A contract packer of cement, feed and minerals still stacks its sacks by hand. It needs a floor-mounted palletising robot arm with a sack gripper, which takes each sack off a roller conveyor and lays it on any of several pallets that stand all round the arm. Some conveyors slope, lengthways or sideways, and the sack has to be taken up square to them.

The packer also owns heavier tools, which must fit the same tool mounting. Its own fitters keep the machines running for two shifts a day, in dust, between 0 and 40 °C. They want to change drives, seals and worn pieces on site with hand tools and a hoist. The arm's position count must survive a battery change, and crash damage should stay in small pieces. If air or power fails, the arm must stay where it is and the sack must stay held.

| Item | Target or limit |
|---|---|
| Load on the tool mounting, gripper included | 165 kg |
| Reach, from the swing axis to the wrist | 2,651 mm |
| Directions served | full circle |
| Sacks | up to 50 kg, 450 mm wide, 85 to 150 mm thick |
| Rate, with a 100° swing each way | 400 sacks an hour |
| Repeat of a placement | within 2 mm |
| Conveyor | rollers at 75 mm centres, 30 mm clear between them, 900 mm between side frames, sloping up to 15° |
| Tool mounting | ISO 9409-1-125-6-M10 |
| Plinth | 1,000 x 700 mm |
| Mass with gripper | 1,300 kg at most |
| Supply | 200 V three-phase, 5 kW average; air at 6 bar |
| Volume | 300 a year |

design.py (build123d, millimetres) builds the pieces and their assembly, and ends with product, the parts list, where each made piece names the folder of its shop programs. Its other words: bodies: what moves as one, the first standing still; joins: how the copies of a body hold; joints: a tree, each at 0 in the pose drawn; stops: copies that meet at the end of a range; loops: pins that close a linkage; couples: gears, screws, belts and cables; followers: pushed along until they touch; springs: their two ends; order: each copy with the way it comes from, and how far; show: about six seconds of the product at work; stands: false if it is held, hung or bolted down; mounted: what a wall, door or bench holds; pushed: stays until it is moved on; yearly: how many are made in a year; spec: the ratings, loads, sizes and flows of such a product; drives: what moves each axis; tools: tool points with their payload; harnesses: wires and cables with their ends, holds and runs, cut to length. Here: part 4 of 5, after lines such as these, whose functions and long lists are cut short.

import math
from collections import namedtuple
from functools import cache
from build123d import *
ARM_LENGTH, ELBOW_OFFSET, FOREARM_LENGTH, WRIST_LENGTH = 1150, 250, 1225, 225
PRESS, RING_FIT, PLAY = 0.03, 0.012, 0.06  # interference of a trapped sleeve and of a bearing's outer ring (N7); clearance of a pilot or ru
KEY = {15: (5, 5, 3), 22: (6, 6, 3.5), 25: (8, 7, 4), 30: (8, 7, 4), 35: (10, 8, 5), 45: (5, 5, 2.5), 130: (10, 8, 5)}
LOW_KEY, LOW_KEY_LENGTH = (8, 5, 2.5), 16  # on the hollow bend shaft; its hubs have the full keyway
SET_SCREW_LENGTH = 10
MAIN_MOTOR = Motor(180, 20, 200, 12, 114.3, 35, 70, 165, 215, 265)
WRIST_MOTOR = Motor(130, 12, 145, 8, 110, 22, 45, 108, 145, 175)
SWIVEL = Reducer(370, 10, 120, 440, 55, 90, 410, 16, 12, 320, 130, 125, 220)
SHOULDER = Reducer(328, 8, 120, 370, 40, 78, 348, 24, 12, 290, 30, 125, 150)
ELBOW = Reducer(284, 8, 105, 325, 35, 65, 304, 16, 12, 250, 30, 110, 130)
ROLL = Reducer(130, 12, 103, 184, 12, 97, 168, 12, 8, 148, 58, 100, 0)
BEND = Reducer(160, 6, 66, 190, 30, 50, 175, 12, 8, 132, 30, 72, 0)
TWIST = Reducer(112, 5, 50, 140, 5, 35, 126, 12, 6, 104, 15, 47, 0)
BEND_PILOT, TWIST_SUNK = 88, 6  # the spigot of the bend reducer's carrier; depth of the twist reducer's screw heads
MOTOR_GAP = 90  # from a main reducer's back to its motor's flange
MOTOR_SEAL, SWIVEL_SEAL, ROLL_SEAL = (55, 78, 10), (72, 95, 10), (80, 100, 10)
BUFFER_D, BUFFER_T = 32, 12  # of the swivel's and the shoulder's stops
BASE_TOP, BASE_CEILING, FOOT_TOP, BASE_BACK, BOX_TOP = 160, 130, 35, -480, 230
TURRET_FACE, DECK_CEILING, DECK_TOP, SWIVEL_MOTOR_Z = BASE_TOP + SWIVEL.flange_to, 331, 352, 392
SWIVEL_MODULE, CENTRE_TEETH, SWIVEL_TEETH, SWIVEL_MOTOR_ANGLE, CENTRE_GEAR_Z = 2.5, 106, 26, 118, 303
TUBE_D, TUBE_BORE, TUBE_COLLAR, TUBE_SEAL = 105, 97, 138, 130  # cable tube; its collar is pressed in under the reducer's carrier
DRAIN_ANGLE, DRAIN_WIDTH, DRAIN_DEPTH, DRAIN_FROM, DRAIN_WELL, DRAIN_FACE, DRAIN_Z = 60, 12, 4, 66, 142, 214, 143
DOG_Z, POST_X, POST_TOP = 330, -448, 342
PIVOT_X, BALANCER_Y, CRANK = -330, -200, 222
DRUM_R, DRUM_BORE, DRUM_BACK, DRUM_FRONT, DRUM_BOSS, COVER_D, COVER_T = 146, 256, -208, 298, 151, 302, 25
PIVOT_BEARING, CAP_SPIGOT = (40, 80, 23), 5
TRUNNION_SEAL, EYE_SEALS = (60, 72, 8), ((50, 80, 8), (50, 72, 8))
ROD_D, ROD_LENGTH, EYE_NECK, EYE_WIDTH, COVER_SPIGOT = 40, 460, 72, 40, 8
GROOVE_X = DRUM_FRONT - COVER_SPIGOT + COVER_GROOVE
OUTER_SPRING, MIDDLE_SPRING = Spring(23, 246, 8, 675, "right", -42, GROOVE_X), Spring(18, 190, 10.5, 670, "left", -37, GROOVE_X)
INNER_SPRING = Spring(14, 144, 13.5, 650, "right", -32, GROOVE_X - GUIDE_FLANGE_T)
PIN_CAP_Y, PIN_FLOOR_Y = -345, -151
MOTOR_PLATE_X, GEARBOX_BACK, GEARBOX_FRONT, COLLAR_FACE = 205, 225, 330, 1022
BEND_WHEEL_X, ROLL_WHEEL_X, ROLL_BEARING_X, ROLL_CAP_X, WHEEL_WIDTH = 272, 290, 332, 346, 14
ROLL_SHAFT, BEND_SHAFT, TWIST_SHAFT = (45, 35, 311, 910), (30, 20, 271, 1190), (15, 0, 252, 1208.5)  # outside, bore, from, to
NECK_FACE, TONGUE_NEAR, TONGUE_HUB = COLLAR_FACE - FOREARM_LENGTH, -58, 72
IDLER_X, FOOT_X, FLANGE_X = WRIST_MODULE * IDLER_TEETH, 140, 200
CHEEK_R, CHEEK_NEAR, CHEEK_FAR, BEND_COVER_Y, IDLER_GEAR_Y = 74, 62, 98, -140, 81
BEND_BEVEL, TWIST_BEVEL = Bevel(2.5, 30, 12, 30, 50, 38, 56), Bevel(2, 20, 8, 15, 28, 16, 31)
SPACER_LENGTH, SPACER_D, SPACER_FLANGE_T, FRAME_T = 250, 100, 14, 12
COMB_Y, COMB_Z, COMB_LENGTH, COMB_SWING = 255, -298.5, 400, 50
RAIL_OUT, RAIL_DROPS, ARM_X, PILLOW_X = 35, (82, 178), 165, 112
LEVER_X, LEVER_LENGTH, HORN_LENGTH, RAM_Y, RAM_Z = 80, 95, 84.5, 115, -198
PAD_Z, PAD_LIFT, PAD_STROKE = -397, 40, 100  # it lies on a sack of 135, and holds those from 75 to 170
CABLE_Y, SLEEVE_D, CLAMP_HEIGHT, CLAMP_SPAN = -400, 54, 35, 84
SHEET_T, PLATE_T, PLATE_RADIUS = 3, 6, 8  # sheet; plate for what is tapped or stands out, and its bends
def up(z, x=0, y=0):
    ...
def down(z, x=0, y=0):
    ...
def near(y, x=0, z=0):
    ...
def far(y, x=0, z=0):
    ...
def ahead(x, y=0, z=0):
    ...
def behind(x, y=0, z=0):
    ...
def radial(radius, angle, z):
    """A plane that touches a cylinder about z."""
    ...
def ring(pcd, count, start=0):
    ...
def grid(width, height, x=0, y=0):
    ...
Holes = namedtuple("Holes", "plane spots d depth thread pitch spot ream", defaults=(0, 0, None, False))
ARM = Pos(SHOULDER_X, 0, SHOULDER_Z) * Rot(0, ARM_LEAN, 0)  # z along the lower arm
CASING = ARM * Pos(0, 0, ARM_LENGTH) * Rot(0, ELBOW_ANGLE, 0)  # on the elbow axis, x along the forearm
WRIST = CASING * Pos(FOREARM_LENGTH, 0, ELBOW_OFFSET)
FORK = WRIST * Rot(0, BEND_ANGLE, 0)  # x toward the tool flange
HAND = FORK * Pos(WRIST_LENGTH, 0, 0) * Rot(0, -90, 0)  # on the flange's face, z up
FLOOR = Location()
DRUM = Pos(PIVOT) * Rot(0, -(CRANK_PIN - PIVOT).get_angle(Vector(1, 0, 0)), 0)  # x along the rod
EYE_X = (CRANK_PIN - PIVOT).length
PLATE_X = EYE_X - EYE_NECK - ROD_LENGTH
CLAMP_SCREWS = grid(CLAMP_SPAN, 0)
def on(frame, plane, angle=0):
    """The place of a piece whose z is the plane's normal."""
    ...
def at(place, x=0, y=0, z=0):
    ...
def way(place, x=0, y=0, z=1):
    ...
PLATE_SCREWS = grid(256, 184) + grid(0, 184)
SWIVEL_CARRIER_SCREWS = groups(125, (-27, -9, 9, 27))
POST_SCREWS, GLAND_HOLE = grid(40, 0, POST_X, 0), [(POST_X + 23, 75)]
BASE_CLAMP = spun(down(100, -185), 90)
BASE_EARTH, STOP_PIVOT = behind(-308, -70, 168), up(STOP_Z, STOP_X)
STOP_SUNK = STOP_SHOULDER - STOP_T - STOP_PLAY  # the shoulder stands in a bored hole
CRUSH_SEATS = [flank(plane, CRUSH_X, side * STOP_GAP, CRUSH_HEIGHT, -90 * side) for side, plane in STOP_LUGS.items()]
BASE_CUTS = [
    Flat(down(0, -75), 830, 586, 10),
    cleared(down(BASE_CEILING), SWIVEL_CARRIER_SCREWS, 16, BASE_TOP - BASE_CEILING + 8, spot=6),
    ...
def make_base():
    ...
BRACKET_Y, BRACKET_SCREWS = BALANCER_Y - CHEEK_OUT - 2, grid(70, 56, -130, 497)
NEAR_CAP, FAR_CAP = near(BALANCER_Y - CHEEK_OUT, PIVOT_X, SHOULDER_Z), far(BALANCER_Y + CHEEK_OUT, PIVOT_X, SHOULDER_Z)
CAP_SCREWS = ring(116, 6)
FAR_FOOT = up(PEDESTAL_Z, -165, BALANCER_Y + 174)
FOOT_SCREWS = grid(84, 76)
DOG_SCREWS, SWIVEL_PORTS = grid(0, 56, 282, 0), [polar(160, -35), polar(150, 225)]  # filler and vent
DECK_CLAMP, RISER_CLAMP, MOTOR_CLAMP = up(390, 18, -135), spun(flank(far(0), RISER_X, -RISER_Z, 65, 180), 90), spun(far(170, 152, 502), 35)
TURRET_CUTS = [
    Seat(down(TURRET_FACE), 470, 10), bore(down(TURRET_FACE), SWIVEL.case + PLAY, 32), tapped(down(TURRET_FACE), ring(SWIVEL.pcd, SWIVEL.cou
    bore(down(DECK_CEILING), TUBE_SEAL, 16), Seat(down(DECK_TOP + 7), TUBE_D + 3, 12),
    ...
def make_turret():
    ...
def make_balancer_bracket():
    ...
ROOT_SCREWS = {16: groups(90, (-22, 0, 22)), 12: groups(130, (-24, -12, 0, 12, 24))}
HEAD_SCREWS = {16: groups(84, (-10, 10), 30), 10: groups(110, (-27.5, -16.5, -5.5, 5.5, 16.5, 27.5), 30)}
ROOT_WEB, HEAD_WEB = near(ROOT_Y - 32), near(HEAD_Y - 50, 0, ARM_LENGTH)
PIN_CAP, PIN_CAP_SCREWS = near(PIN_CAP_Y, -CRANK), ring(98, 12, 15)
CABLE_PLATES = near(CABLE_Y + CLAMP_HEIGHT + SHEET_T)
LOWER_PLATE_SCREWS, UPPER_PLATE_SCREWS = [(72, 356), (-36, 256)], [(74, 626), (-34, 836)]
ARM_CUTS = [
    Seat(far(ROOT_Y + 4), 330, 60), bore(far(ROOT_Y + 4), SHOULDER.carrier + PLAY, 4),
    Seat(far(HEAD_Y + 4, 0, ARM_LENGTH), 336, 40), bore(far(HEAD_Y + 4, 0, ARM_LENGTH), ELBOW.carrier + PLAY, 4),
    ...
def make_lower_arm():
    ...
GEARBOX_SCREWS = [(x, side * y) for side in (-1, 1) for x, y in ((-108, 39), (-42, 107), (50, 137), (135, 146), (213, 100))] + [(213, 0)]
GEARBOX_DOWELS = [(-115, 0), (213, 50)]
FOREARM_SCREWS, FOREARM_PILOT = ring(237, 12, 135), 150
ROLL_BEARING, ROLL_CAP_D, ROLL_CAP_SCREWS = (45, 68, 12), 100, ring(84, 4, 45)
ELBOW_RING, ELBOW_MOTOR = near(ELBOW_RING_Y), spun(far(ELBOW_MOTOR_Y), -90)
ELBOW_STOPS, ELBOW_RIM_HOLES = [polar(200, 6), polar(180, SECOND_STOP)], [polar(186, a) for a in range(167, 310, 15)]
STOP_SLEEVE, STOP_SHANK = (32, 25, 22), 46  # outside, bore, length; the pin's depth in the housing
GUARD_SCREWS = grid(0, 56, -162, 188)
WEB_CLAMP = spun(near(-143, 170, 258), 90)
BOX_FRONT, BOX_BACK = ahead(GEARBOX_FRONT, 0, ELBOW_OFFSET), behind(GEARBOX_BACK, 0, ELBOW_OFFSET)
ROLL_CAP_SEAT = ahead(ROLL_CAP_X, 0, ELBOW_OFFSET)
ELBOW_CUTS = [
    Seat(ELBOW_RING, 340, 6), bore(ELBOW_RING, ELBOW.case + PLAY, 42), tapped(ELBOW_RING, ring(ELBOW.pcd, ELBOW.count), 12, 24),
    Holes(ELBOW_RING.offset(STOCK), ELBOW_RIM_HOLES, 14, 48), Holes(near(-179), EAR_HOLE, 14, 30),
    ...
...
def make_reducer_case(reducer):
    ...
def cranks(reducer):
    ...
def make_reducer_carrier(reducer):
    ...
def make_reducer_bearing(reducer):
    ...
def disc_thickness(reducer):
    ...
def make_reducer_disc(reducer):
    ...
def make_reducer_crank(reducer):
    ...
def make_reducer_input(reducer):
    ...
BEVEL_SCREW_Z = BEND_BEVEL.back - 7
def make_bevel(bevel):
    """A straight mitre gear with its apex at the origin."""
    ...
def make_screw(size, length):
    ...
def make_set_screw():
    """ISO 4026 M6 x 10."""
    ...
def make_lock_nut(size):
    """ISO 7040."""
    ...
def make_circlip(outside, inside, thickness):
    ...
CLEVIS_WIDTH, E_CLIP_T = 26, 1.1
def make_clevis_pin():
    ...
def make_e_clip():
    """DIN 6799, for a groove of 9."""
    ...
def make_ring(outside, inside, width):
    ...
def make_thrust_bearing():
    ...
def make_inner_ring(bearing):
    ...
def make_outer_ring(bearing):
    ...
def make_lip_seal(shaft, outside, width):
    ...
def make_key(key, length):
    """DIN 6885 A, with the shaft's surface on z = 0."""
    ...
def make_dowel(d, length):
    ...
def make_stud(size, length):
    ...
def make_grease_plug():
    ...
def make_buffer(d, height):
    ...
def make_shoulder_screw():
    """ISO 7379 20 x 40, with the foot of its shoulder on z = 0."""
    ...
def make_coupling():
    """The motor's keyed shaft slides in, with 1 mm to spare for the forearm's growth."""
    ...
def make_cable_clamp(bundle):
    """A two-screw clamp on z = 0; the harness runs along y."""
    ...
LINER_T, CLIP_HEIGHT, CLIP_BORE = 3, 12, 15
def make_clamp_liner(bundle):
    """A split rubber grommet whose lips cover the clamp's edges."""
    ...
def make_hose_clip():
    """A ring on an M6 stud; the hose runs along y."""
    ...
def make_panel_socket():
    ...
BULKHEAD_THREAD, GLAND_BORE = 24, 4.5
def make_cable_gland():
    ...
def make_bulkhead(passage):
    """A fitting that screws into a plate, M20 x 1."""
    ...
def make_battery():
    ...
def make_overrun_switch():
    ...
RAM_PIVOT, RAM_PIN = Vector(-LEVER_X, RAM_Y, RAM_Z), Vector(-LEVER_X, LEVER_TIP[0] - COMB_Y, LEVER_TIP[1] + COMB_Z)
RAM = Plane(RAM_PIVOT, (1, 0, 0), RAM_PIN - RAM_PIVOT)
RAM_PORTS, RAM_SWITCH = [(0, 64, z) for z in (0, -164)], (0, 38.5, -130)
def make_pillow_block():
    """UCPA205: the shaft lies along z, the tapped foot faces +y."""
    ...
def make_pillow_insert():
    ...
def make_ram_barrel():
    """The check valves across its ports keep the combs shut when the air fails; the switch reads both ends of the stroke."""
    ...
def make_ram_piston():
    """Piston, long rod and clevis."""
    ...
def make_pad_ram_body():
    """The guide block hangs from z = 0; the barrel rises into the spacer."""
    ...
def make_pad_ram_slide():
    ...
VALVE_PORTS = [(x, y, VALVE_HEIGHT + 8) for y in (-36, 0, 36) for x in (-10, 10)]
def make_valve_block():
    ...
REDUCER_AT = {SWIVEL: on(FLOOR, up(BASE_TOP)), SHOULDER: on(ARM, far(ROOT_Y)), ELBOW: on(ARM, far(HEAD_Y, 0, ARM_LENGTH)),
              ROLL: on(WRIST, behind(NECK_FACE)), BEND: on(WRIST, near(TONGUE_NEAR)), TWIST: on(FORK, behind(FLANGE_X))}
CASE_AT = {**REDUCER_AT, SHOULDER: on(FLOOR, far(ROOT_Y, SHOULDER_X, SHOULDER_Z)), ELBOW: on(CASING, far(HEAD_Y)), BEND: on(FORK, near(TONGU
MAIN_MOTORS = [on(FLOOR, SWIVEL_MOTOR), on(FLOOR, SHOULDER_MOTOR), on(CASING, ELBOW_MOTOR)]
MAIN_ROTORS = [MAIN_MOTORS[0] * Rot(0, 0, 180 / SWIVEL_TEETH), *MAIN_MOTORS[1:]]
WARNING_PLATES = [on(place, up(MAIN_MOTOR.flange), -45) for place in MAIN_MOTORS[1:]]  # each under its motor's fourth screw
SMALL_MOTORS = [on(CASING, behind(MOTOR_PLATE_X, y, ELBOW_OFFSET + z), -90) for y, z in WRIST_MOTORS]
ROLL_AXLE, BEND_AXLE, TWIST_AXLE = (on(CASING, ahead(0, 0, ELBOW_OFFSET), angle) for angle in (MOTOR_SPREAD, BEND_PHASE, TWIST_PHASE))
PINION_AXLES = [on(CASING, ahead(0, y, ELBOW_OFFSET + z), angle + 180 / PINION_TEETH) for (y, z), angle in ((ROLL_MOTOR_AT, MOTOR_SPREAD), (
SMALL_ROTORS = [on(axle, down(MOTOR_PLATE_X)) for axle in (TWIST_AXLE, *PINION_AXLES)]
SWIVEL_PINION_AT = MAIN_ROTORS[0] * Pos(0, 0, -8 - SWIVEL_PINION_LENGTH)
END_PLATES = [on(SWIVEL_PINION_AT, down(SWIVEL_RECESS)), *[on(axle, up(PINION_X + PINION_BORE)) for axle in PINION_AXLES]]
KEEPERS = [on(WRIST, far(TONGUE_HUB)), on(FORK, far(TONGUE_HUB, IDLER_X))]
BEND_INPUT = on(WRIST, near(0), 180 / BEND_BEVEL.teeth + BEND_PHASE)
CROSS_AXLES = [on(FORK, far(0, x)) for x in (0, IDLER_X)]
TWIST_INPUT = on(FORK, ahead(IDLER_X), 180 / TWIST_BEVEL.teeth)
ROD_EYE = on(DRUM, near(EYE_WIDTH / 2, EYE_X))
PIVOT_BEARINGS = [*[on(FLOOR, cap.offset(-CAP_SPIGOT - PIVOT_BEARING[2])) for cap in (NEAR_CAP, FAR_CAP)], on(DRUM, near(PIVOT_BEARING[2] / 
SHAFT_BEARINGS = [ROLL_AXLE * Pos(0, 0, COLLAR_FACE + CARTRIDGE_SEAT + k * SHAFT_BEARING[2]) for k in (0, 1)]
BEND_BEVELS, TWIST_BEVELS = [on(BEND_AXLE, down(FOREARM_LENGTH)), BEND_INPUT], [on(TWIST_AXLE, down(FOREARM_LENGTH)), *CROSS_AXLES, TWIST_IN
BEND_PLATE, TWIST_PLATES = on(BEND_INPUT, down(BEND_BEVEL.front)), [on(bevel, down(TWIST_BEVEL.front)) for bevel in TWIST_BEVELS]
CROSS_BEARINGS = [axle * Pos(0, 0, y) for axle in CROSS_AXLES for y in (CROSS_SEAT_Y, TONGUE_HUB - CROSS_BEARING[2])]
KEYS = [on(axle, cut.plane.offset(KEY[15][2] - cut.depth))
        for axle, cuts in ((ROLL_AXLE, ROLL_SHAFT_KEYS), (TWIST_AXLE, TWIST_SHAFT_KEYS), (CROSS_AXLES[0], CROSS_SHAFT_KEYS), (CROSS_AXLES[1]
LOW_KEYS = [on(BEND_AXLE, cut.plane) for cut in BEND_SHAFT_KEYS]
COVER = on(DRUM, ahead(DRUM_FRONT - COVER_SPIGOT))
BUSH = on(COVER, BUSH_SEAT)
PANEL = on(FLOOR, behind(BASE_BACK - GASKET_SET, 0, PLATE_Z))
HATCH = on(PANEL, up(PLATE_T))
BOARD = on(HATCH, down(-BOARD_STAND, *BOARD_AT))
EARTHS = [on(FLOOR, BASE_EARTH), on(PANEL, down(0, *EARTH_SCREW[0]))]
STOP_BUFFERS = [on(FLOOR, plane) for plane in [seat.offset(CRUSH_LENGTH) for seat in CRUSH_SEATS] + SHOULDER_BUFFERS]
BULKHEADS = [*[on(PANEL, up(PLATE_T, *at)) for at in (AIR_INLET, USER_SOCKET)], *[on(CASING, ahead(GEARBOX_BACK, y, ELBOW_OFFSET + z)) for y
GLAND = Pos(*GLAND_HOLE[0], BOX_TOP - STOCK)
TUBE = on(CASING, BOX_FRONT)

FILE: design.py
SPACER_CLIP = on(on(HAND, up(FRAME_TOP)), SPACER_TUBE_CUTS[0].plane, 90)
FLANGE = HAND * Rot(180, 0, 0) * Pos(0, 0, FLANGE_X - WRIST_LENGTH)
SIDES = [HAND, HAND * Rot(0, 0, 180)]  # the near comb with its cylinder, and the far one
COMBS = [side * Pos(0, -COMB_Y, COMB_Z) for side in SIDES]
CLEVIS_PINS = [on(side, behind(RAM_PIN.X + CLEVIS_WIDTH / 2, RAM_PIN.Y, RAM_PIN.Z)) for side in SIDES]
COMB_KEYS = [on(on(comb, ahead(0)), cut.plane) for comb in COMBS for cut in COMB_SHAFT_CUTS]
# Where the tips of the set screws bear: on each comb key, and on key and shaft in the coupling and the bend bevels
SET_SCREWS = [*[key * Pos(0, 0, KEY[25][1] - KEY[25][2]) for key in COMB_KEYS],
              *[on(hub, radial(radius, angle, z)) for hub, shaft, (_, height, seat), z in (
                  (TWIST_AXLE, 15, KEY[15], COUPLING_KEY_X), (BEND_BEVELS[0], 30, LOW_KEY, BEVEL_SCREW_Z), (BEND_BEVELS[1], 30, KEY[30], BEVEL_SCREW_Z))
                for radius, angle in ((shaft / 2 + height - seat, 0), (shaft / 2, 90))]]
FRAME_NUTS = [on(HAND, down(FRAME_TOP - FRAME_T, *spot)) for spot in FRAME_BOLTS]
CLAMPS = {"base": on(FLOOR, BASE_CLAMP), "riser": on(FLOOR, RISER_CLAMP), "motors": on(FLOOR, MOTOR_CLAMP), "deck": on(FLOOR, DECK_CLAMP), "web": on(CASING, WEB_CLAMP),
          "bracket": on(on(FLOOR, near(BRACKET_Y)), BRACKET_CLAMP), "lower": on(on(ARM, CABLE_PLATES), up(SHEET_T, *LOWER_CLAMP)),
          "upper": on(on(ARM, CABLE_PLATES), up(SHEET_T, *UPPER_CLAMP)), "guard": on(on(CASING, near(GUARD_Y)), GUARD_CLAMP)}
BUNDLES = {"base": 31, "motors": 19, "arm": 25}
LINERS = [on(CLAMPS[name], far(0, 0, CLAMP_HEIGHT)) for name in ("deck", "web")]


def ports(frame, cuts):
    return [on(frame, cut.plane) * Pos(*spot) for cut in cuts if isinstance(cut, Holes) and (cut.d, cut.pitch) == (10, 1) for spot in cut.spots]


GREASE_PLUGS = [(piece, body, place) for piece, body, frame, cuts in (
    ("turret", "turret", FLOOR, TURRET_CUTS), ("caps", "turret", NEAR_CAP.location, PIVOT_CAP_CUTS), ("caps", "turret", FAR_CAP.location, PIVOT_CAP_CUTS),
    ("arm", "lower arm", ARM, ARM_CUTS), ("eye", "rod", ROD_EYE, EYE_CUTS), ("elbow", "forearm", CASING, ELBOW_CUTS), ("forearm", "forearm", TUBE, FOREARM_HOLES),
    ("tongue", "tongue", WRIST, TONGUE_CUTS), ("fork", "fork", FORK, FORK_CUTS),
    ("covers", "fork", on(FORK, near(BEND_COVER_Y)), BEND_COVER_CUTS), ("covers", "fork", on(FORK, far(CHEEK_FAR)), GEAR_COVER_CUTS),
    ("base", "base", FLOOR, BASE_CUTS)) for place in ports(frame, cuts)]


def case_screws(reducer, length, body):
    seat = up(reducer.flange_to) if reducer is BEND else down(reducer.flange_from + TWIST_SUNK * (reducer is TWIST))
    return reducer.screw, length, body, [on(CASE_AT[reducer], seat)], ring(reducer.pcd, reducer.count)


def motor_screws(place, motor, length, body, count=4):
    return motor.screw, length, body, [on(place, up(motor.flange))], ring(motor.pcd, 4, 45)[:count]


def clamp_screws(name, length, body):
    return 6, length, body, [on(CLAMPS[name], up(6))], CLAMP_SCREWS


# Sets of class 12.9 socket screws: size, length, body, the planes that their heads bear on, spots
# Screws and the rod's stud go in with threadlocker, and the faces that close a grease room get liquid gasket; neither is listed as a join
SCREWS = {
    "swivel carrier": (16, 55, "base", [on(FLOOR, down(BASE_CEILING))], SWIVEL_CARRIER_SCREWS),
    "connector plate": (6, 20, "base", [on(PANEL, up(PLATE_T))], PLATE_SCREWS),
    "sockets": (4, 10, "base", [on(PANEL, up(PLATE_T + 5))], SOCKET_SCREWS),
    "battery": (4, 8, "base", [on(HATCH, down(-3, *BATTERY_AT))], grid(72, 0)),
    "battery cover": (4, 12, "base", [on(HATCH, up(PLATE_T))], HATCH_SCREWS),
    **{f"{name} earth": (6, 12, "base", [place * Pos(0, 0, 2)], [(0, 0)]) for name, place in zip(("base", "plate"), EARTHS)},
    "board": (3, 8, "base", [on(BOARD, up(BOARD_T))], BOARD_HOLES),
    "post": (8, 16, "base", [on(FLOOR, up(BOX_TOP + POST_T))], POST_SCREWS),
    "switch": (5, 25, "base", [on(FLOOR, up(POST_TOP + 20, POST_X))], SWITCH_SCREWS),
    "base clamp": clamp_screws("base", 16, "base"),
    "swivel case": case_screws(SWIVEL, 55, "turret"),
    "swivel motor": motor_screws(MAIN_MOTORS[0], MAIN_MOTOR, 40, "turret"),
    "swivel pinion": (12, 25, "swivel rotor", [END_PLATES[0] * Pos(0, 0, END_PLATE_T)], [(0, 0)]),
    **{f"{name} input": (12, 70, f"{name} rotor", [on(rotor, down(-MOTOR_GAP - 28))], [(0, 0)]) for name, rotor in zip(("shoulder", "elbow"), MAIN_ROTORS[1:])},
    **{f"{name} pinion": (8, 20, f"{name} rotor", [place * Pos(0, 0, END_PLATE_T)], [(0, 0)]) for name, place in zip(("roll", "bend"), END_PLATES[1:])},
    **{f"{body} keeper": (4, 8, body, [place * Pos(0, 0, KEEPER_T)], KEEPER_SCREWS) for body, place in zip(("tongue", "fork"), KEEPERS)},
    "bend input bevel": (8, 20, "bend input", [BEND_PLATE * Pos(0, 0, END_PLATE_T)], [(0, 0)]),
    **{f"{body} bevel": (5, 12, body, [place * Pos(0, 0, TWIST_PLATE_T)], [(0, 0)]) for body, place in zip(("twist shaft", "cross shaft", "idler shaft", "twist input"), TWIST_PLATES)},
    "shoulder case": case_screws(SHOULDER, 60, "turret"),
    "shoulder motor": motor_screws(MAIN_MOTORS[1], MAIN_MOTOR, 40, "turret", 3),
    "shoulder warning": (12, 40, "turret", [WARNING_PLATES[0] * Pos(0, 0, WARNING_T)], [(MAIN_MOTOR.pcd / 2, 0)]),
    "dog": (16, 45, "turret", [on(FLOOR, up(DOG_Z + DOG_T))], DOG_SCREWS),
    "far bracket": (16, 55, "turret", [on(FLOOR, FAR_FOOT.offset(30))], FOOT_SCREWS),
    "near cap": (8, 16, "turret", [on(FLOOR, NEAR_CAP.offset(8))], CAP_SCREWS),
    "far cap": (8, 16, "turret", [on(FLOOR, FAR_CAP.offset(8))], CAP_SCREWS),
    "cable bracket": (6, 16, "turret", [on(FLOOR, near(BRACKET_Y - PLATE_T))], BRACKET_SCREWS),
    "motors clamp": clamp_screws("motors", 16, "turret"),
    "riser clamp": clamp_screws("riser", 16, "turret"),
    "deck clamp": clamp_screws("deck", 16, "turret"),
    "bracket clamp": clamp_screws("bracket", 12, "turret"),
    "root inner": (16, 55, "lower arm", [on(ARM, ROOT_WEB)], ROOT_SCREWS[16]),
    "root outer": (12, 55, "lower arm", [on(ARM, ROOT_WEB)], ROOT_SCREWS[12]),
    "head inner": (16, 70, "lower arm", [on(ARM, HEAD_WEB)], HEAD_SCREWS[16]),
    "head outer": (10, 70, "lower arm", [on(ARM, HEAD_WEB)], HEAD_SCREWS[10]),
    "pin cap": (6, 30, "lower arm", [on(ARM, PIN_CAP.offset(10))], PIN_CAP_SCREWS),
    "cable plates": (6, 12, "lower arm", [on(ARM, CABLE_PLATES.offset(SHEET_T))], LOWER_PLATE_SCREWS + UPPER_PLATE_SCREWS),
    "lower clamp": clamp_screws("lower", 16, "lower arm"),
    "upper clamp": clamp_screws("upper", 16, "lower arm"),
    "drum cover": (10, 35, "drum", [on(DRUM, ahead(DRUM_FRONT + COVER_T - COVER_SPIGOT))], DRUM_SCREWS),
    **{f"{side} trunnion": (16, 55, "drum", [on(DRUM, plane.offset(35))], [(0, 0)]) for side, plane in zip(("near", "far"), TRUNNION_PLANES)},
    "bush carrier": (5, 16, "drum", [on(BUSH, up(BUSH_FLANGE_T))], BUSH_SCREWS),
    "spring plate": (20, 60, "rod", [on(DRUM, behind(PLATE_X - 25))], [(0, 0)]),
    "elbow case": case_screws(ELBOW, 50, "forearm"),
    "elbow motor": motor_screws(MAIN_MOTORS[2], MAIN_MOTOR, 40, "forearm", 3),
    "elbow warning": (12, 40, "forearm", [WARNING_PLATES[1] * Pos(0, 0, WARNING_T)], [(MAIN_MOTOR.pcd / 2, 0)]),
    "motor plate": (6, 30, "forearm", [on(CASING, BOX_BACK.offset(MOTOR_PLATE_T))], GEARBOX_SCREWS),
    "wrist motors": (8, 25, "forearm", [on(place, up(WRIST_MOTOR.flange)) for place in SMALL_MOTORS], ring(WRIST_MOTOR.pcd, 4, 45)),
    "roll cap": (5, 25, "forearm", [on(CASING, ROLL_CAP_SEAT.offset(ROLL_CAP_T))], ROLL_CAP_SCREWS),
    "forearm": (10, 40, "forearm", [on(TUBE, up(20))], FOREARM_SCREWS),
    "roll case": case_screws(ROLL, 110, "forearm"),
    "guard": (8, 20, "forearm", [on(CASING, ahead(GEARBOX_FRONT + PLATE_T))], GUARD_SCREWS),
    "guard clamp": clamp_screws("guard", 12, "forearm"),
    "web clamp": clamp_screws("web", 16, "forearm"),
    "cartridge": (6, 20, "tongue", [on(WRIST, ahead(NECK_FACE + CARTRIDGE_T))], CARTRIDGE_SCREWS),
    "neck": (10, 45, "tongue", [on(WRIST, ahead(NECK_FACE + 30))], NECK_SCREWS),
    "bend carrier": (10, 75, "tongue", [on(REDUCER_AT[BEND], up(BEND.length - 10))], BEND_CARRIER_SCREWS),
    "bend case": case_screws(BEND, 35, "fork"),
    "bend cover": (5, 16, "fork", [on(FORK, near(BEND_COVER_Y - 8))], BEND_COVER_SCREWS),
    "fork": (10, 35, "fork", [on(FORK, ahead(FOOT_X + 15))], FORK_SCREWS),
    "gear cover": (5, 16, "fork", [on(FORK, far(CHEEK_FAR + GEAR_COVER_T))], GEAR_COVER_SCREWS),
    "twist case": case_screws(TWIST, 35, "fork"),
    "flange": (8, 25, "gripper", [on(FLANGE, up(9))], TWIST_CARRIER_SCREWS),
    "tool": (10, 30, "gripper", [on(HAND, down(-SPACER_FLANGE_T))], TOOL_SCREWS),
    "frame": (10, 50, "gripper", [on(HAND, up(FRAME_TOP + SPACER_FLANGE_T))], FRAME_BOLTS),
    "pillow blocks": (10, 25, "gripper", [on(HAND, up(FRAME_TOP))], PILLOW_SCREWS),
    "under frame": (6, 25, "gripper", [on(HAND, down(FRAME_TOP - FRAME_T))], [(x, -y) for x, y in RAM_BLOCK_SCREWS + VALVE_SCREWS]),
    "pad ram": (6, 25, "gripper", [on(HAND, up(FRAME_TOP))], PAD_RAM_SCREWS),
    "pad": (6, 12, "pad", [on(HAND, down(PAD_Z))], PAD_SCREWS),
    **{f"{side} {what}": (6, length, f"{side} comb", [on(comb, near(-RAIL_OUT - RAIL_SECTION[1], 0, -drop)) for drop in RAIL_DROPS], [(x, 0) for x in xs])
       for side, comb in zip(("near", "far"), COMBS) for what, length, xs in (("tines", 20, TINE_XS), ("rails", 25, (-ARM_X, ARM_X)))},
}


def screws(size, length):
    return [plane * Pos(*spot) * make_screw(size, length) for d, long, _, planes, spots in SCREWS.values() if (d, long) == (size, length) for plane in planes for spot in spots]


def motor_bearings(motor, places):
    return [place * Pos(0, 0, z) * make_motor_bearing(motor) for place in places for z in (12, motor.stator - 14)]


def main_bearings(reducer):
    low, high = cage(reducer)
    return [CASE_AT[reducer] * Pos(0, 0, z) * make_reducer_bearing(reducer) for z in (low - MAIN_BEARING_WIDTH, high)]


def discs(reducer):
    return [REDUCER_AT[reducer] * Pos(0, 0, cage(reducer)[0] + 1 + k * (disc_thickness(reducer) + 1)) * Rot(0, 0, 180 * k) * make_reducer_disc(reducer) for k in (0, 1)]


def crankshafts(reducer):
    return [REDUCER_AT[reducer] * Pos(*at) * make_reducer_crank(reducer) for at in cranks(reducer)]


def several(piece, places):
    return [place * piece for place in places]


if __name__ == "__main__":
    assembly = Compound(children=[
        FLOOR * make_base(),  # Base-1
        Pos(0, 0, BASE_TOP - DRAIN_DEPTH) * make_cable_tube(),  # Cable tube-1
        on(PANEL, up(-GASKET_T)) * make_plate_gasket(),  # Plate gasket-1
        PANEL * make_connector_plate(),  # Connector plate-1
        HATCH * make_battery_cover(),  # Battery cover-1
        *several(make_ring(11, 6.4, 1), EARTHS),  # Earth washer
        *[on(PANEL, up(PLATE_T, *at)) * make_panel_socket() for at in (POWER_SOCKET, ENCODER_SOCKET)],  # Panel socket
        *several(make_bulkhead(7), BULKHEADS[::2]),  # Air fitting
        *several(make_bulkhead(0), BULKHEADS[1::2]),  # User socket
        GLAND * make_cable_gland(),  # Cable gland-1
        *[on(HATCH, down(PLATE_T, *BOARD_AT)) * Pos(*at) * make_ring(4.2, 3, PLATE_T + BOARD_STAND) for at in BOARD_HOLES],  # Standoff
        BOARD * make_battery_board(),  # Battery board-1
        on(HATCH, down(0, *BATTERY_AT)) * make_battery(),  # Battery-1
        Pos(POST_X, 0, BOX_TOP) * make_switch_post(),  # Switch post-1
        Pos(POST_X, 0, POST_TOP) * make_overrun_switch(),  # Overrun switch-1
        CASE_AT[SWIVEL] * make_reducer_case(SWIVEL),  # Swivel case-1
        REDUCER_AT[SWIVEL] * make_reducer_carrier(SWIVEL),  # Swivel carrier-1
        REDUCER_AT[SWIVEL] * Rot(0, 0, SWIVEL_MOTOR_ANGLE) * make_reducer_input(SWIVEL),  # Swivel input-1
        *main_bearings(SWIVEL),  # Swivel main bearing
        *discs(SWIVEL),  # Swivel disc
        *crankshafts(SWIVEL),  # Swivel crank
        Pos(0, 0, CENTRE_GEAR_Z) * Rot(0, 0, SWIVEL_MOTOR_ANGLE) * make_centre_gear(),  # Centre gear-1
        SWIVEL_PINION_AT * make_swivel_pinion(),  # Swivel pinion-1
        END_PLATES[0] * make_swivel_end_plate(),  # Swivel end plate-1
        FLOOR * make_turret(),  # Turret-1
        Pos(0, 0, DECK_CEILING + 4) * make_lip_seal(TUBE_D, TUBE_SEAL, 12),  # Tube seal-1
        Pos(0, 0, DOG_Z) * make_swivel_dog(),  # Swivel dog-1
        STOP_PIVOT.location * make_swivel_stop(),  # Swivel stop-1
        STOP_PIVOT.offset(-STOP_SUNK).location * make_shoulder_screw(),  # Shoulder screw-1
        *[on(FLOOR, seat) * make_crush_tube() for seat in CRUSH_SEATS],  # Crush tube
        *[on(FLOOR, seat.offset(55)) * make_stud(8, 65) for seat in CRUSH_SEATS],  # Tube stud
        *several(make_buffer(BUFFER_D, BUFFER_T), STOP_BUFFERS),  # Stop buffer
        *several(make_motor_stator(MAIN_MOTOR), MAIN_MOTORS),  # Main stator
        *several(make_motor_rotor(MAIN_MOTOR), MAIN_ROTORS),  # Main rotor
        *motor_bearings(MAIN_MOTOR, MAIN_MOTORS),  # Main motor bearing
        *several(make_motor_brake(MAIN_MOTOR), MAIN_MOTORS),  # Main brake
        *several(make_motor_encoder(MAIN_MOTOR), MAIN_MOTORS),  # Main encoder
        *several(make_warning_plate(), WARNING_PLATES),  # Warning plate
        MAIN_MOTORS[0] * Pos(0, 0, -22) * make_lip_seal(*SWIVEL_SEAL),  # Swivel seal-1
        *[place * Pos(0, 0, -22) * make_lip_seal(*MOTOR_SEAL) for place in MAIN_MOTORS[1:]],  # Motor seal
        CASE_AT[SHOULDER] * make_reducer_case(SHOULDER),  # Shoulder case-1
        REDUCER_AT[SHOULDER] * make_reducer_carrier(SHOULDER),  # Shoulder carrier-1
        MAIN_ROTORS[1] * Pos(0, 0, -SHOULDER.length - MOTOR_GAP) * make_reducer_input(SHOULDER),  # Shoulder input-1
        *main_bearings(SHOULDER),  # Shoulder main bearing
        *discs(SHOULDER),  # Shoulder disc
        *crankshafts(SHOULDER),  # Shoulder crank
        ARM * make_lower_arm(),  # Lower arm-1
        FLOOR * make_balancer_bracket(),  # Balancer bracket-1
        DRUM * make_drum(),  # Drum-1
        COVER * make_drum_cover(),  # Drum cover-1
        BUSH * make_bush_carrier(),  # Bush carrier-1
        on(BUSH, down(BUSH_SUNK - ROD_WIPER[2] - 1)) * make_ring(*ROD_BUSH),  # Rod bush-1
        on(BUSH, down(BUSH_SUNK)) * make_lip_seal(*ROD_WIPER),  # Rod wiper-1
        on(DRUM, behind(GROOVE_X)) * make_spring_guide(),  # Spring guide-1
        on(DRUM, ahead(PLATE_X)) * make_balancer_rod(),  # Balancer rod-1
        on(DRUM, ahead(PLATE_X)) * make_spring_plate(),  # Spring plate-1
        on(DRUM, ahead(PLATE_X + OUTER_SPRING.seat)) * make_outer_spring(),  # Outer spring-1
        on(DRUM, ahead(PLATE_X + MIDDLE_SPRING.seat)) * make_middle_spring(),  # Middle spring-1
        on(DRUM, ahead(PLATE_X + INNER_SPRING.seat)) * make_inner_spring(),  # Inner spring-1
        on(DRUM, ahead(EYE_X - EYE_NECK + 28)) * make_stud(20, 60),  # Rod stud-1
        ROD_EYE * make_rod_eye(),  # Rod eye-1
        on(ROD_EYE, down(EYE_WIDTH)) * make_lip_seal(*EYE_SEALS[0]),  # Near eye seal-1
        ROD_EYE * make_lip_seal(*EYE_SEALS[1]),  # Far eye seal-1
        *several(make_trunnion(), [on(DRUM, plane) for plane in TRUNNION_PLANES]),  # Trunnion
        *[place * Pos(0, 0, -TRUNNION_SEAL[2] - 1) * make_lip_seal(*TRUNNION_SEAL) for place in PIVOT_BEARINGS[:2]],  # Trunnion seal
        *several(make_inner_ring(PIVOT_BEARING), PIVOT_BEARINGS),  # Pivot bearing inner
        *several(make_outer_ring(PIVOT_BEARING), PIVOT_BEARINGS),  # Pivot bearing outer
        *several(make_pivot_cap(), [NEAR_CAP.location, FAR_CAP.location]),  # Pivot cap
        on(ARM, near(PIN_FLOOR_Y, -CRANK)) * make_crank_pin(),  # Crank pin-1
        *[on(ARM, side(BALANCER_Y, -CRANK).offset(PIVOT_BEARING[2] / 2)) * make_eye_spacer() for side in (near, far)],  # Eye spacer
        on(ARM, PIN_CAP) * make_pin_cap(),  # Pin cap-1
        CASE_AT[ELBOW] * make_reducer_case(ELBOW),  # Elbow case-1
        REDUCER_AT[ELBOW] * make_reducer_carrier(ELBOW),  # Elbow carrier-1
        MAIN_ROTORS[2] * Pos(0, 0, -ELBOW.length - MOTOR_GAP) * make_reducer_input(ELBOW),  # Elbow input-1
        *main_bearings(ELBOW),  # Elbow main bearing
        *discs(ELBOW),  # Elbow disc
        *crankshafts(ELBOW),  # Elbow crank
        CASING * make_elbow_housing(),  # Elbow housing-1
        *[on(CASING, ELBOW_RING) * Pos(*at) * make_elbow_stop() for at in ELBOW_STOPS],  # Elbow stop
        *[on(CASING, ELBOW_RING) * Pos(*at) * make_ring(*STOP_SLEEVE) for at in ELBOW_STOPS],  # Stop sleeve
        *[on(CASING, BOX_BACK) * Pos(*at, -12) * make_dowel(6, 24) for at in GEARBOX_DOWELS],  # Plate dowel
        on(CASING, ahead(MOTOR_PLATE_X, 0, ELBOW_OFFSET)) * make_motor_plate(),  # Motor plate-1
        *several(make_motor_stator(WRIST_MOTOR), SMALL_MOTORS),  # Wrist stator
        *several(make_motor_rotor(WRIST_MOTOR), SMALL_ROTORS),  # Wrist rotor
        *motor_bearings(WRIST_MOTOR, SMALL_MOTORS),  # Wrist motor bearing
        *several(make_motor_brake(WRIST_MOTOR), SMALL_MOTORS),  # Wrist brake
        *several(make_motor_encoder(WRIST_MOTOR), SMALL_MOTORS),  # Wrist encoder
        PINION_AXLES[0] * Pos(0, 0, PINION_X) * make_roll_pinion(),  # Roll pinion-1
        PINION_AXLES[1] * Pos(0, 0, PINION_X) * make_bend_pinion(),  # Bend pinion-1
        *several(make_wrist_end_plate(), END_PLATES[1:]),  # Wrist end plate
        ROLL_AXLE * Pos(0, 0, ROLL_WHEEL_X) * make_roll_wheel(),  # Roll wheel-1
        BEND_AXLE * Pos(0, 0, BEND_WHEEL_X) * make_bend_wheel(),  # Bend wheel-1
        TWIST_AXLE * Pos(0, 0, PINION_X) * make_coupling(),  # Coupling-1
        ROLL_AXLE * make_roll_shaft(),  # Roll shaft-1
        BEND_AXLE * make_bend_shaft(),  # Bend shaft-1
        TWIST_AXLE * make_twist_shaft(),  # Twist shaft-1
        ROLL_AXLE * Pos(0, 0, SPLINE_X) * make_roll_spline(),  # Roll spline-1

        ROLL_AXLE * Pos(0, 0, ROLL_BEARING_X - ROLL_SHIM_T) * make_roll_shim(),  # Roll shim-1
        on(BEND_BEVELS[0], up(BEND_BEVEL.back)) * make_bend_shim(),  # Bend shim-1
        *several(make_twist_shim(), [axle * Pos(0, 0, TWIST_BEVEL.back) for axle in CROSS_AXLES]),  # Twist shim
        *[on(BEND_AXLE, groove.plane) * make_circlip(*SHAFT_CLIP) for groove in BEND_SHAFT_GROOVES],  # Shaft circlip
        on(ROLL_AXLE, ROLL_SHAFT_GROOVE.plane) * make_circlip(*ROLL_CLIP),  # Roll circlip-1
        on(on(WRIST, ahead(NECK_FACE)), CARTRIDGE_GROOVE.plane) * make_circlip(*BORE_CLIP),  # Bore circlip-1
        *[on(TWIST_AXLE, end.offset(0.03)) * make_thrust_bearing() for end in (down(BEND_SHAFT[2]), up(BEND_SHAFT[3]))],  # Thrust bearing
        *several(make_key(KEY[15], KEY_LENGTH), KEYS),  # Key
        *several(make_key(LOW_KEY, LOW_KEY_LENGTH), LOW_KEYS),  # Low key
        ROLL_AXLE * Pos(0, 0, ROLL_BEARING_X) * make_inner_ring(ROLL_BEARING),  # Roll bearing inner-1
        ROLL_AXLE * Pos(0, 0, ROLL_BEARING_X) * make_outer_ring(ROLL_BEARING),  # Roll bearing outer-1
        on(CASING, ROLL_CAP_SEAT) * make_roll_cap(),  # Roll cap-1
        on(CASING, ROLL_CAP_SEAT.offset(ROLL_CAP_T - 2 - ROLL_SHAFT_SEAL[2])) * make_lip_seal(*ROLL_SHAFT_SEAL),  # Roll shaft seal-1
        ROLL_AXLE * Pos(0, 0, ROLL_SHAFT[2] - BEND_SHAFT_SEAL[2]) * make_lip_seal(*BEND_SHAFT_SEAL),  # Bend shaft seal-1
        BEND_AXLE * Pos(0, 0, BEND_SHAFT[2] + 0.5) * make_lip_seal(*TWIST_SHAFT_SEAL),  # Twist shaft seal-1
        ROLL_AXLE * Pos(0, 0, ROLL_WHEEL_X) * make_inner_ring(SHAFT_BEARING),  # Floating bearing inner-1
        ROLL_AXLE * Pos(0, 0, ROLL_WHEEL_X) * make_outer_ring(SHAFT_BEARING),  # Floating bearing outer-1
        *several(make_inner_ring(SHAFT_BEARING), SHAFT_BEARINGS),  # Shaft bearing inner
        *several(make_outer_ring(SHAFT_BEARING), SHAFT_BEARINGS),  # Shaft bearing outer
        *[BEND_AXLE * Pos(0, 0, x) * make_ring(NEEDLE_CUP[1] + PRESS, NEEDLE_CUP[0] + 0.04, NEEDLE_CUP[2]) for x in NEEDLE_XS],  # Needle bearing
        TUBE * make_forearm(),  # Forearm-1
        on(TUBE, down(ROLL_SEAL_SEAT.origin.Z)) * make_lip_seal(*ROLL_SEAL),  # Roll seal-1
        *several(make_hose_clip(), [*[on(TUBE, plane) for plane in HOSE_CLIPS], SPACER_CLIP, on(WRIST, NECK_CLIP)]),  # Hose clip
        CASE_AT[ROLL] * make_reducer_case(ROLL),  # Roll case-1
        REDUCER_AT[ROLL] * make_reducer_carrier(ROLL),  # Roll carrier-1
        on(ROLL_AXLE, down(COLLAR_FACE)) * make_reducer_input(ROLL),  # Roll input-1
        on(WRIST, ahead(NECK_FACE)) * make_pinion_cartridge(),  # Pinion cartridge-1
        WRIST * make_wrist_tongue(),  # Wrist tongue-1
        *several(make_bevel(BEND_BEVEL), BEND_BEVELS),  # Bend bevel
        *several(make_bevel(TWIST_BEVEL), TWIST_BEVELS),  # Twist bevel
        BEND_PLATE * make_bend_end_plate(),  # Bend end plate-1
        *several(make_twist_end_plate(), TWIST_PLATES),  # Twist end plate
        *several(make_cross_shaft(), CROSS_AXLES),  # Cross shaft
        *several(make_inner_ring(CROSS_BEARING), CROSS_BEARINGS),  # Cross bearing inner
        *several(make_outer_ring(CROSS_BEARING), CROSS_BEARINGS),  # Cross bearing outer
        *several(make_bearing_keeper(), KEEPERS),  # Bearing keeper
        *several(make_idler_gear(), [axle * Pos(0, 0, IDLER_GEAR_Y) for axle in CROSS_AXLES]),  # Idler gear
        on(WRIST, far(CHEEK_BEARING_Y)) * make_inner_ring(CHEEK_BEARING),  # Cheek bearing inner-1
        on(WRIST, far(CHEEK_BEARING_Y)) * make_outer_ring(CHEEK_BEARING),  # Cheek bearing outer-1
        on(FORK, near(CHEEK_SEAL_Y + CHEEK_SEAL[2])) * make_lip_seal(*CHEEK_SEAL),  # Cheek seal-1
        CASE_AT[BEND] * make_reducer_case(BEND),  # Bend case-1
        REDUCER_AT[BEND] * make_reducer_carrier(BEND),  # Bend carrier-1
        BEND_INPUT * Pos(0, 0, -TONGUE_NEAR) * make_reducer_input(BEND),  # Bend input-1
        FORK * make_wrist_fork(),  # Wrist fork-1
        FORK * make_bend_housing(),  # Bend housing-1
        *[on(FORK, behind(FOOT_X + 17)) * Pos(*at) * make_dowel(10, 30) for at in FORK_DOWELS],  # Fork dowel
        on(FORK, near(BEND_COVER_Y)) * make_bend_cover(),  # Bend cover-1
        on(FORK, far(CHEEK_FAR)) * make_gear_cover(),  # Gear cover-1
        on(FORK, far(-33, IDLER_X)) * make_ring(47, 0, 7),  # Sealing cap-1
        CASE_AT[TWIST] * make_reducer_case(TWIST),  # Twist case-1
        REDUCER_AT[TWIST] * make_reducer_carrier(TWIST),  # Twist carrier-1
        on(TWIST_INPUT, down(FLANGE_X - IDLER_X)) * make_reducer_input(TWIST),  # Twist input-1
        FLANGE * make_tool_flange(),  # Tool flange-1
        *several(make_dowel(10, 20), [FLANGE * Pos(*TOOL_DOWEL[0], FLANGE_T - 10), HAND * Pos(*FRAME_DOWEL[0], FRAME_TOP - FRAME_T)]),  # Tool dowel
        on(FLOOR, near(BRACKET_Y)) * make_cable_bracket(),  # Cable bracket-1
        on(ARM, CABLE_PLATES) * make_lower_cable_plate(),  # Lower cable plate-1
        on(ARM, CABLE_PLATES) * make_upper_cable_plate(),  # Upper cable plate-1
        on(CASING, near(GUARD_Y)) * make_cable_guard(),  # Cable guard-1
        *[CLAMPS[name] * make_cable_clamp(BUNDLES["base"]) for name in ("base", "riser")],  # Base clamp
        CLAMPS["motors"] * make_cable_clamp(BUNDLES["motors"]),  # Motor clamp-1
        *[CLAMPS[name] * make_cable_clamp(BUNDLES["arm"] + 2 * LINER_T) for name in ("deck", "web")],  # Bundle clamp
        *several(make_clamp_liner(BUNDLES["arm"]), LINERS),  # Clamp liner
        *[CLAMPS[name] * make_cable_clamp(SLEEVE_D) for name in ("bracket", "lower", "upper", "guard")],  # Sleeve clamp
        *several(make_lock_nut(6), [on(CLAMPS[name], down(-SHEET_T, *spot)) for name in ("lower", "upper") for spot in CLAMP_SCREWS]),  # Lock nut
        *several(make_grease_plug(), [place for *_, place in GREASE_PLUGS]),  # Grease plug
        *several(make_spacer_flange(), [on(HAND, down(0)), on(HAND, up(FRAME_TOP), 90)]),  # Spacer flange
        on(HAND, up(FRAME_TOP)) * make_spacer_tube(),  # Spacer tube-1
        on(HAND, up(FRAME_TOP - FRAME_T)) * make_gripper_frame(),  # Gripper frame-1
        *several(make_ring(20, 10.5, 2), FRAME_NUTS),  # Frame washer
        *[place * Pos(0, 0, 2) * make_lock_nut(10) for place in FRAME_NUTS],  # Frame nut
        *[on(comb, ahead(x)) * make_pillow_block() for comb in COMBS for x in (-PILLOW_X, PILLOW_X)],  # Pillow block
        *[on(comb, ahead(x)) * make_pillow_insert() for comb in COMBS for x in (-PILLOW_X, PILLOW_X)],  # Pillow insert
        *several(make_comb_shaft(), [on(comb, ahead(0)) for comb in COMBS]),  # Comb shaft
        *several(make_key(KEY[25], COMB_KEY), COMB_KEYS),  # Comb key
        *[place * Pos(0, 0, SET_SCREW_LENGTH) * make_set_screw() for place in SET_SCREWS],  # Set screw
        *several(make_comb_arm(), [on(comb, ahead(x - ARM_T / 2)) for comb in COMBS for x in (-ARM_X, ARM_X)]),  # Comb arm
        *[on(comb, ahead(x, *HORN_TIP)) * make_dowel(16, 50) for comb in COMBS for x in (-ARM_X - ARM_T / 2, ARM_X + ARM_T / 2 - 50)],  # Stop pin
        *several(make_comb_lever(), [on(comb, ahead(-LEVER_X - LEVER_T / 2)) for comb in COMBS]),  # Comb lever
        *several(make_comb_rail(), [on(comb, near(-RAIL_OUT, 0, -drop)) for comb in COMBS for drop in RAIL_DROPS]),  # Comb rail
        *several(make_tine(), [on(comb, far(-RAIL_OUT, x), 90) for comb in COMBS for x in TINE_XS]),  # Tine
        *several(make_ram_block(), [on(side, ahead(x - RAM_BLOCK_T / 2, RAM_Y, FRAME_TOP)) for side in SIDES for x in RAM_BLOCK_XS]),  # Ram block
        *[on(side, RAM) * make_ram_barrel() for side in SIDES],  # Ram barrel
        *[on(side, RAM) * make_ram_piston() for side in SIDES],  # Ram piston
        *several(make_clevis_pin(), CLEVIS_PINS),  # Clevis pin
        *several(make_e_clip(), [on(pin, up(CLEVIS_WIDTH + 0.3), 90) for pin in CLEVIS_PINS]),  # E-clip
        on(HAND, up(FRAME_TOP - FRAME_T)) * make_pad_ram_body(),  # Pad ram body-1
        on(HAND, up(FRAME_TOP - FRAME_T)) * make_pad_ram_slide(),  # Pad ram slide-1
        on(HAND, up(PAD_Z)) * make_sack_pad(),  # Sack pad-1
        on(HAND, up(FRAME_TOP, VALVE_X)) * make_valve_block(),  # Valve block-1
        *[on(HAND, up(FRAME_TOP, *at)) * make_buffer(28, 20) for at in COMB_BUFFERS],  # Comb buffer
        *screws(3, 8),  # Screw M3x8
        *screws(4, 8),  # Screw M4x8
        *screws(4, 10),  # Screw M4x10
        *screws(4, 12),  # Screw M4x12
        *screws(5, 12),  # Screw M5x12
        *screws(5, 16),  # Screw M5x16
        *screws(5, 25),  # Screw M5x25
        *screws(6, 12),  # Screw M6x12
        *screws(6, 16),  # Screw M6x16
        *screws(6, 20),  # Screw M6x20
        *screws(6, 25),  # Screw M6x25
        *screws(6, 30),  # Screw M6x30
        *screws(6, 35),  # Screw M6x35
        *screws(8, 16),  # Screw M8x16
        *screws(8, 20),  # Screw M8x20
        *screws(8, 25),  # Screw M8x25
        *screws(8, 35),  # Screw M8x35
        *screws(8, 110),  # Screw M8x110
        *screws(10, 25),  # Screw M10x25
        *screws(10, 30),  # Screw M10x30
        *screws(10, 35),  # Screw M10x35
        *screws(10, 40),  # Screw M10x40
        *screws(10, 45),  # Screw M10x45
        *screws(10, 50),  # Screw M10x50
        *screws(10, 70),  # Screw M10x70
        *screws(10, 75),  # Screw M10x75
        *screws(12, 25),  # Screw M12x25
        *screws(12, 40),  # Screw M12x40
        *screws(12, 50),  # Screw M12x50
        *screws(12, 55),  # Screw M12x55
        *screws(12, 60),  # Screw M12x60
        *screws(12, 70),  # Screw M12x70
        *screws(16, 45),  # Screw M16x45
        *screws(16, 55),  # Screw M16x55
        *screws(16, 70),  # Screw M16x70
        *screws(20, 60),  # Screw M20x60
    ])


# ================================================================ harnesses
# The cabinet is left out; its two cables plug into the panel sockets on the base. Its rails and drivers:
#   motors, 3 x 200 V   swivel, shoulder, elbow: an amplifier each, up to 32 A at the axis's rated torque, 84 A peak, on four wires of 10 mm2
#                       roll, bend, twist: an amplifier each, 11 A at rated torque, 28 A peak, on four wires of 2.5 mm2
#   brakes, 24 V        six outputs of 1 A, on two wires to each motor's plug; the stop circuit cuts these and the amplifiers
#   encoders, 5 V       six serial inputs, 0.15 A each, on screened twisted pairs; 3.6 V from the battery board keeps their count
#   signals, 24 V       an input for the overrun switch, which sees the turret's dog from 174 degrees: the swivel may then only creep, and trips if its count disagrees;
#                       by the user sockets, three outputs of 0.05 A for the gripper's valves, and inputs for air pressure, combs shut and combs open
#   air, 6 bar          one 10 mm hose to the elbow and on to the valve block, whose valves spring back to "combs shut" without current;
#                       without air, check valves on the cylinders keep the combs shut
# Each rail has its fuse or breaker in the cabinet; the battery pack has its own.
MOTORS = {**{name: ("Main", n, MAIN_MOTOR, MAIN_MOTORS[n - 1]) for n, name in enumerate(("swivel", "shoulder", "elbow"), 1)},
          **{name: ("Wrist", n, WRIST_MOTOR, SMALL_MOTORS[n - 1]) for n, name in enumerate(("twist", "roll", "bend"), 1)}}
POWER_CORES = [("U", "red"), ("V", "white"), ("W", "blue"), ("PE", "green-yellow"), ("BRAKE+", "brown"), ("BRAKE-", "black")]
ENCODER_CORES = [("5V", "red"), ("0V", "black"), ("DATA+", "blue"), ("DATA-", "white"), ("VBAT", "orange"), ("GND", "grey")]
VALVE_CORES = [[net, str(pin), str(pin), colour, 0.2] for pin, (net, colour) in enumerate((
    ("VALVE1", "white"), ("TOOL24V", "brown"), ("VALVE2", "green"), ("VALVE3", "yellow"), ("PRESSURE", "grey"), ("SHUT", "pink"), ("COMMON", "blue"), ("OPEN", "red")), 1)]
TOOL_CABLE = {"kind": "8x0.14 torsion robot cable 360 deg/m", "d": 5, "cores": VALVE_CORES}
VALVES = on(HAND, up(FRAME_TOP, VALVE_X))
SLEEVE = "grey conduit 40"


def end(copy, by, place, spot, out, **more):
    return {"on": copy, "by": by, "at": at(place, *spot), "out": way(place, *out), **more}


def held(copy, place, height=CLAMP_HEIGHT):
    return {"by": copy, "at": at(place, 0, 0, height), "along": way(place, 0, 1, 0)}


def via(frame, *spots):
    return [at(frame, *spot) for spot in spots]


def sleeved(*run):
    return {"via": list(run), "cover": "sleeve"}


def on_arm(*spots):
    return [at(ARM, x, CABLE_Y, z) for x, z in spots]


def motor_ends(name):
    size, n, motor, place = MOTORS[name]
    power, signal = motor_sockets(motor)
    shell, plug = ("brake", "M40 6") if size == "Main" else ("encoder", "M17 6")
    return {f"{name} power": end(f"{size} {shell}-{n}", plug, place, power, (0, -1, 0), keyed=f"power insert, marked {name}"),
            f"{name} encoder": end(f"{size} encoder-{n}", "M12 8", place, signal, (0, -1, 0), keyed=f"signal insert, marked {name}")}


def motor_nets(name, table):
    """Net, pin of the panel socket, pin of the motor's plug, colour."""
    first = 6 * list(MOTORS).index(name)
    return [(net if net in ("PE", "VBAT", "GND") else f"{name.upper()}_{net}", str(first + pin), str(pin), colour) for pin, (net, colour) in enumerate(table, 1)]


def motor_wires(name):
    """Loose fine-stranded wires, which bear the swivel's twist."""
    section, amps = (10, 32) if MOTORS[name][0] == "Main" else (2.5, 11)
    return [[net, f"power.{socket}", f"{name} power.{pin}", f"{mm2} mm2 PTFE flex 600 V 360 deg/m {colour}", load]
            for (net, socket, pin, colour), (mm2, load) in zip(motor_nets(name, POWER_CORES), [(section, amps)] * 3 + [(section, 0)] + [(0.5, 1)] * 2)]


def encoder_cable(name):
    return {"kind": "6x0.2 screened torsion robot cable 360 deg/m", "d": 5, "from": "encoders", "to": f"{name} encoder",
            "cores": [[*core, load] for core, load in zip(motor_nets(name, ENCODER_CORES), (0.15, 0.15, 0.02, 0.02, 0.001, 0.001))]}


def switch_lead(n, side, socket, length, points):
    return {"name": f"{side} comb switch",
            "ends": {"switch": end(f"Ram barrel-{n}", "lead", on(SIDES[n - 1], RAM), RAM_SWITCH, (0, 0, -1)), "valves": end("Valve block-1", "M8 4", VALVES, socket, (0, 0, 1), keyed=f"marked {side}")},
            "runs": [["switch", length, *via(HAND, *points), "valves"]], "cables": [{"kind": "4x0.14 sensor cable", "d": 3, "from": "switch", "to": "valves", "amps": 0.05}]}


def air_line(name, port, copy, place, spot, out, length, points, **more):
    return {"name": name, **more, "ends": {"valve": end("Valve block-1", "fitting", VALVES, VALVE_PORTS[port], (0, 0, 1)), "ram": end(copy, "fitting", place, spot, out)},
            "runs": [["valve", length, *via(HAND, *points), "ram"]], "cables": [{"kind": "PU hose 8x5 black", "d": 8, "from": "valve", "to": "ram"}]}


HARNESSES = [
    {"name": "Manipulator",
     "ends": {"power": end("Connector plate-1", "heavy-duty 38", PANEL, (*POWER_SOCKET, -11), (0, 0, -1), drawn="Panel socket-1", amps=40, mm2=10),
              "encoders": end("Connector plate-1", "heavy-duty 42", PANEL, (*ENCODER_SOCKET, -11), (0, 0, -1), drawn="Panel socket-2", amps=10),
              "air in": end("Air fitting-1", "fitting", BULKHEADS[0], (0, 0, -BULKHEAD_THREAD), (0, 0, -1)),
              "user in": end("User socket-1", "solder", BULKHEADS[1], (0, 0, -BULKHEAD_THREAD), (0, 0, -1)),
              "air out": end("Air fitting-2", "fitting", BULKHEADS[2], (0, 0, -BULKHEAD_THREAD), (0, 0, -1)),
              "user out": end("User socket-2", "solder", BULKHEADS[3], (0, 0, -BULKHEAD_THREAD), (0, 0, -1)),
              **{name: end(f"Screw M6x12-{n}", "ring M6", place, (0, 0, 1), out, row=way(place))
                 for n, name, place, out in zip((1, 2), ("base earth", "plate earth"), EARTHS, ((1, 0, 0), (0, 1, 0)))},
              "switch": end("Overrun switch-1", "screw", FLOOR, (POST_X + 28, 3, POST_TOP + 10), (0, 1, 0)),
              "backup": {"board": "Battery board-1", "ref": "J3"},
              **{key: plug for name in MOTORS for key, plug in motor_ends(name).items()}},
     "holds": {"base": held("Base clamp-1", CLAMPS["base"]), "riser": held("Base clamp-2", CLAMPS["riser"]), "motors": held("Motor clamp-1", CLAMPS["motors"]),
               "deck": held("Clamp liner-1", CLAMPS["deck"]), "web": held("Clamp liner-2", CLAMPS["web"]),
               **{name: held(f"Sleeve clamp-{n}", CLAMPS[name]) for n, name in enumerate(("bracket", "lower", "upper", "guard"), 1)},
               "gland": {"by": "Cable gland-1", "at": at(GLAND, 0, 0, 12), "along": [0, 0, 1]}},
     # Slack behind the connector plate and the battery cover lets each be drawn off for service
     "runs": [{"via": ["power", 420, [-345, -70, 60], [-280, -55, 60], "base"], "cover": "ties"}, {"via": ["encoders", 420, [-350, 75, 110], [-280, 55, 80], "base"], "cover": "ties"},
              ["air in", 430, [-385, -108, 130], [-320, -80, 100], "base"], ["user in", 430, [-385, 108, 150], [-320, 80, 60], "base"],
              ["base earth", 330, [-335, 10, 180], [-385, -30, 160], [-375, -40, 100], "power"], ["plate earth", 260, [-440, -100, 180], [-385, -75, 110], "power"],
              sleeved("backup", 300, [-400, -50, 190], [-345, 0, 160], "encoders"),
              ["switch", 160, [-425, 60, 335], "gland"], ["gland", 330, [-420, 90, 150], [-350, 70, 160], "encoders"],
              # a bow in the base and 500 mm up the swivel's axis, which share the twist, and over the riser to the motors and the arm
              sleeved("base", 790, [-100, -15, 70], [-25, -65, 75], [35, -35, 90], [15, 5, 140], [0, 0, 340], [12, 35, 500], "riser"),
              sleeved("riser", 400, [28, 105, 690], [60, 180, 640], "motors"),
              sleeved("riser", 460, [22, 5, 690], [30, -55, 620], [25, -60, 490], "deck"),
              sleeved("motors", 465, [170, 260, 425], [130, 340, 480], [85, 355, 560], "swivel power"), ["motors", 445, [160, 255, 435], [90, 290, 520], [30, 280, 610], "swivel encoder"],
              sleeved("motors", 255, [190, 250, 440], [182, 315, 470], "shoulder power"), ["motors", 355, [200, 280, 425], [210, 362, 500], "shoulder encoder"],
              sleeved("deck", 360, [25, -220, 412], [50, -310, 388], [80, -380, 392], "bracket"),
              # in a sleeve up the lower arm, with a loop round the shoulder and one round the elbow
              {"via": ["bracket", 610, *on_arm((-21, -114), (9, 15), (11, 165)), "lower"], "cover": SLEEVE},
              {"via": ["lower", 472, *on_arm((-24, 485), (-18, 623)), "upper"], "cover": SLEEVE},
              {"via": ["upper", 630, *on_arm((-28, 889), (-53, 987), (-51, 1079), (-22, 1151), (37, 1197), (108, 1230)), "guard"], "cover": SLEEVE},
              sleeved("guard", 385, *via(CASING, (270, -345, 215), (285, -260, 245), (240, -190, 258)), "web"),
              sleeved("web", 625, *via(CASING, (60, -172, 250), (-25, -115, 215), (-80, -30, 175), (-140, 80, 125)), "elbow power"),
              ["web", 645, *via(CASING, (50, -178, 240), (-35, -115, 205), (-90, -20, 150), (-130, 150, 85)), "elbow encoder"],
              sleeved("web", 235, *via(CASING, (50, -160, 270)), "twist power"), ["web", 245, *via(CASING, (45, -150, 238)), "twist encoder"],
              sleeved("web", 380, *via(CASING, (50, -155, 300), (10, -50, 332)), "roll power"), ["web", 380, *via(CASING, (45, -160, 285), (5, -50, 304)), "roll encoder"],
              sleeved("web", 425, *via(CASING, (30, -165, 262), (-25, -80, 235), (-10, 10, 203)), "bend power"),
              ["web", 430, *via(CASING, (30, -165, 235), (-10, -80, 200), (5, 10, 170)), "bend encoder"],
              ["web", 750, *via(CASING, (20, -165, 280), (-35, -40, 272), (-25, 150, 268), (60, 236, 272)), "air out"],
              ["web", 765, *via(CASING, (15, -170, 268), (-42, -40, 255), (-30, 150, 245), (60, 236, 230)), "user out"]],
     "wires": [*[wire for name in MOTORS for wire in motor_wires(name)],
               ["PE", "power.37", "base earth.1", "10 mm2 flex green-yellow"], ["PE", "power.38", "plate earth.1", "6 mm2 flex green-yellow"],
               *[[net, f"backup.{2 * k + pin}", f"encoders.{6 * k + 4 + pin}", f"AWG26 {colour}", 0.001] for k in range(6) for pin, (net, colour) in enumerate(ENCODER_CORES[4:], 1)]],
     "cables": [*[encoder_cable(name) for name in MOTORS],
                {"kind": "PU hose 10x6.5 black", "d": 10, "from": "air in", "to": "air out"},
                {**TOOL_CABLE, "from": "user in", "to": "user out"},
                {"kind": "3x0.25 cable", "d": GLAND_BORE, "from": "switch", "to": "encoders",
                 "cores": [["+24V", "1", "37", "brown", 0.02], ["0V", "2", "38", "blue", 0.02], ["OVERRUN", "3", "39", "black", 0.01]]}]},
    {"name": "Battery", "after": "Battery-1",  # J2 stays free: the new pack is plugged in there before the old one comes out
     "ends": {"pack": end("Battery-1", "lead", HATCH, (BATTERY_AT[0] - 20, BATTERY_AT[1], -19), (0, 0, -1)), "board": {"board": "Battery board-1", "ref": "J1"}},
     "runs": [["pack", 115, *via(HATCH, (5, -55, -45)), "board"]],
     "wires": [["BAT1", "pack.1", "board.1", "AWG26 red", 0.006], ["GND", "pack.2", "board.2", "AWG26 black", 0.006]]},
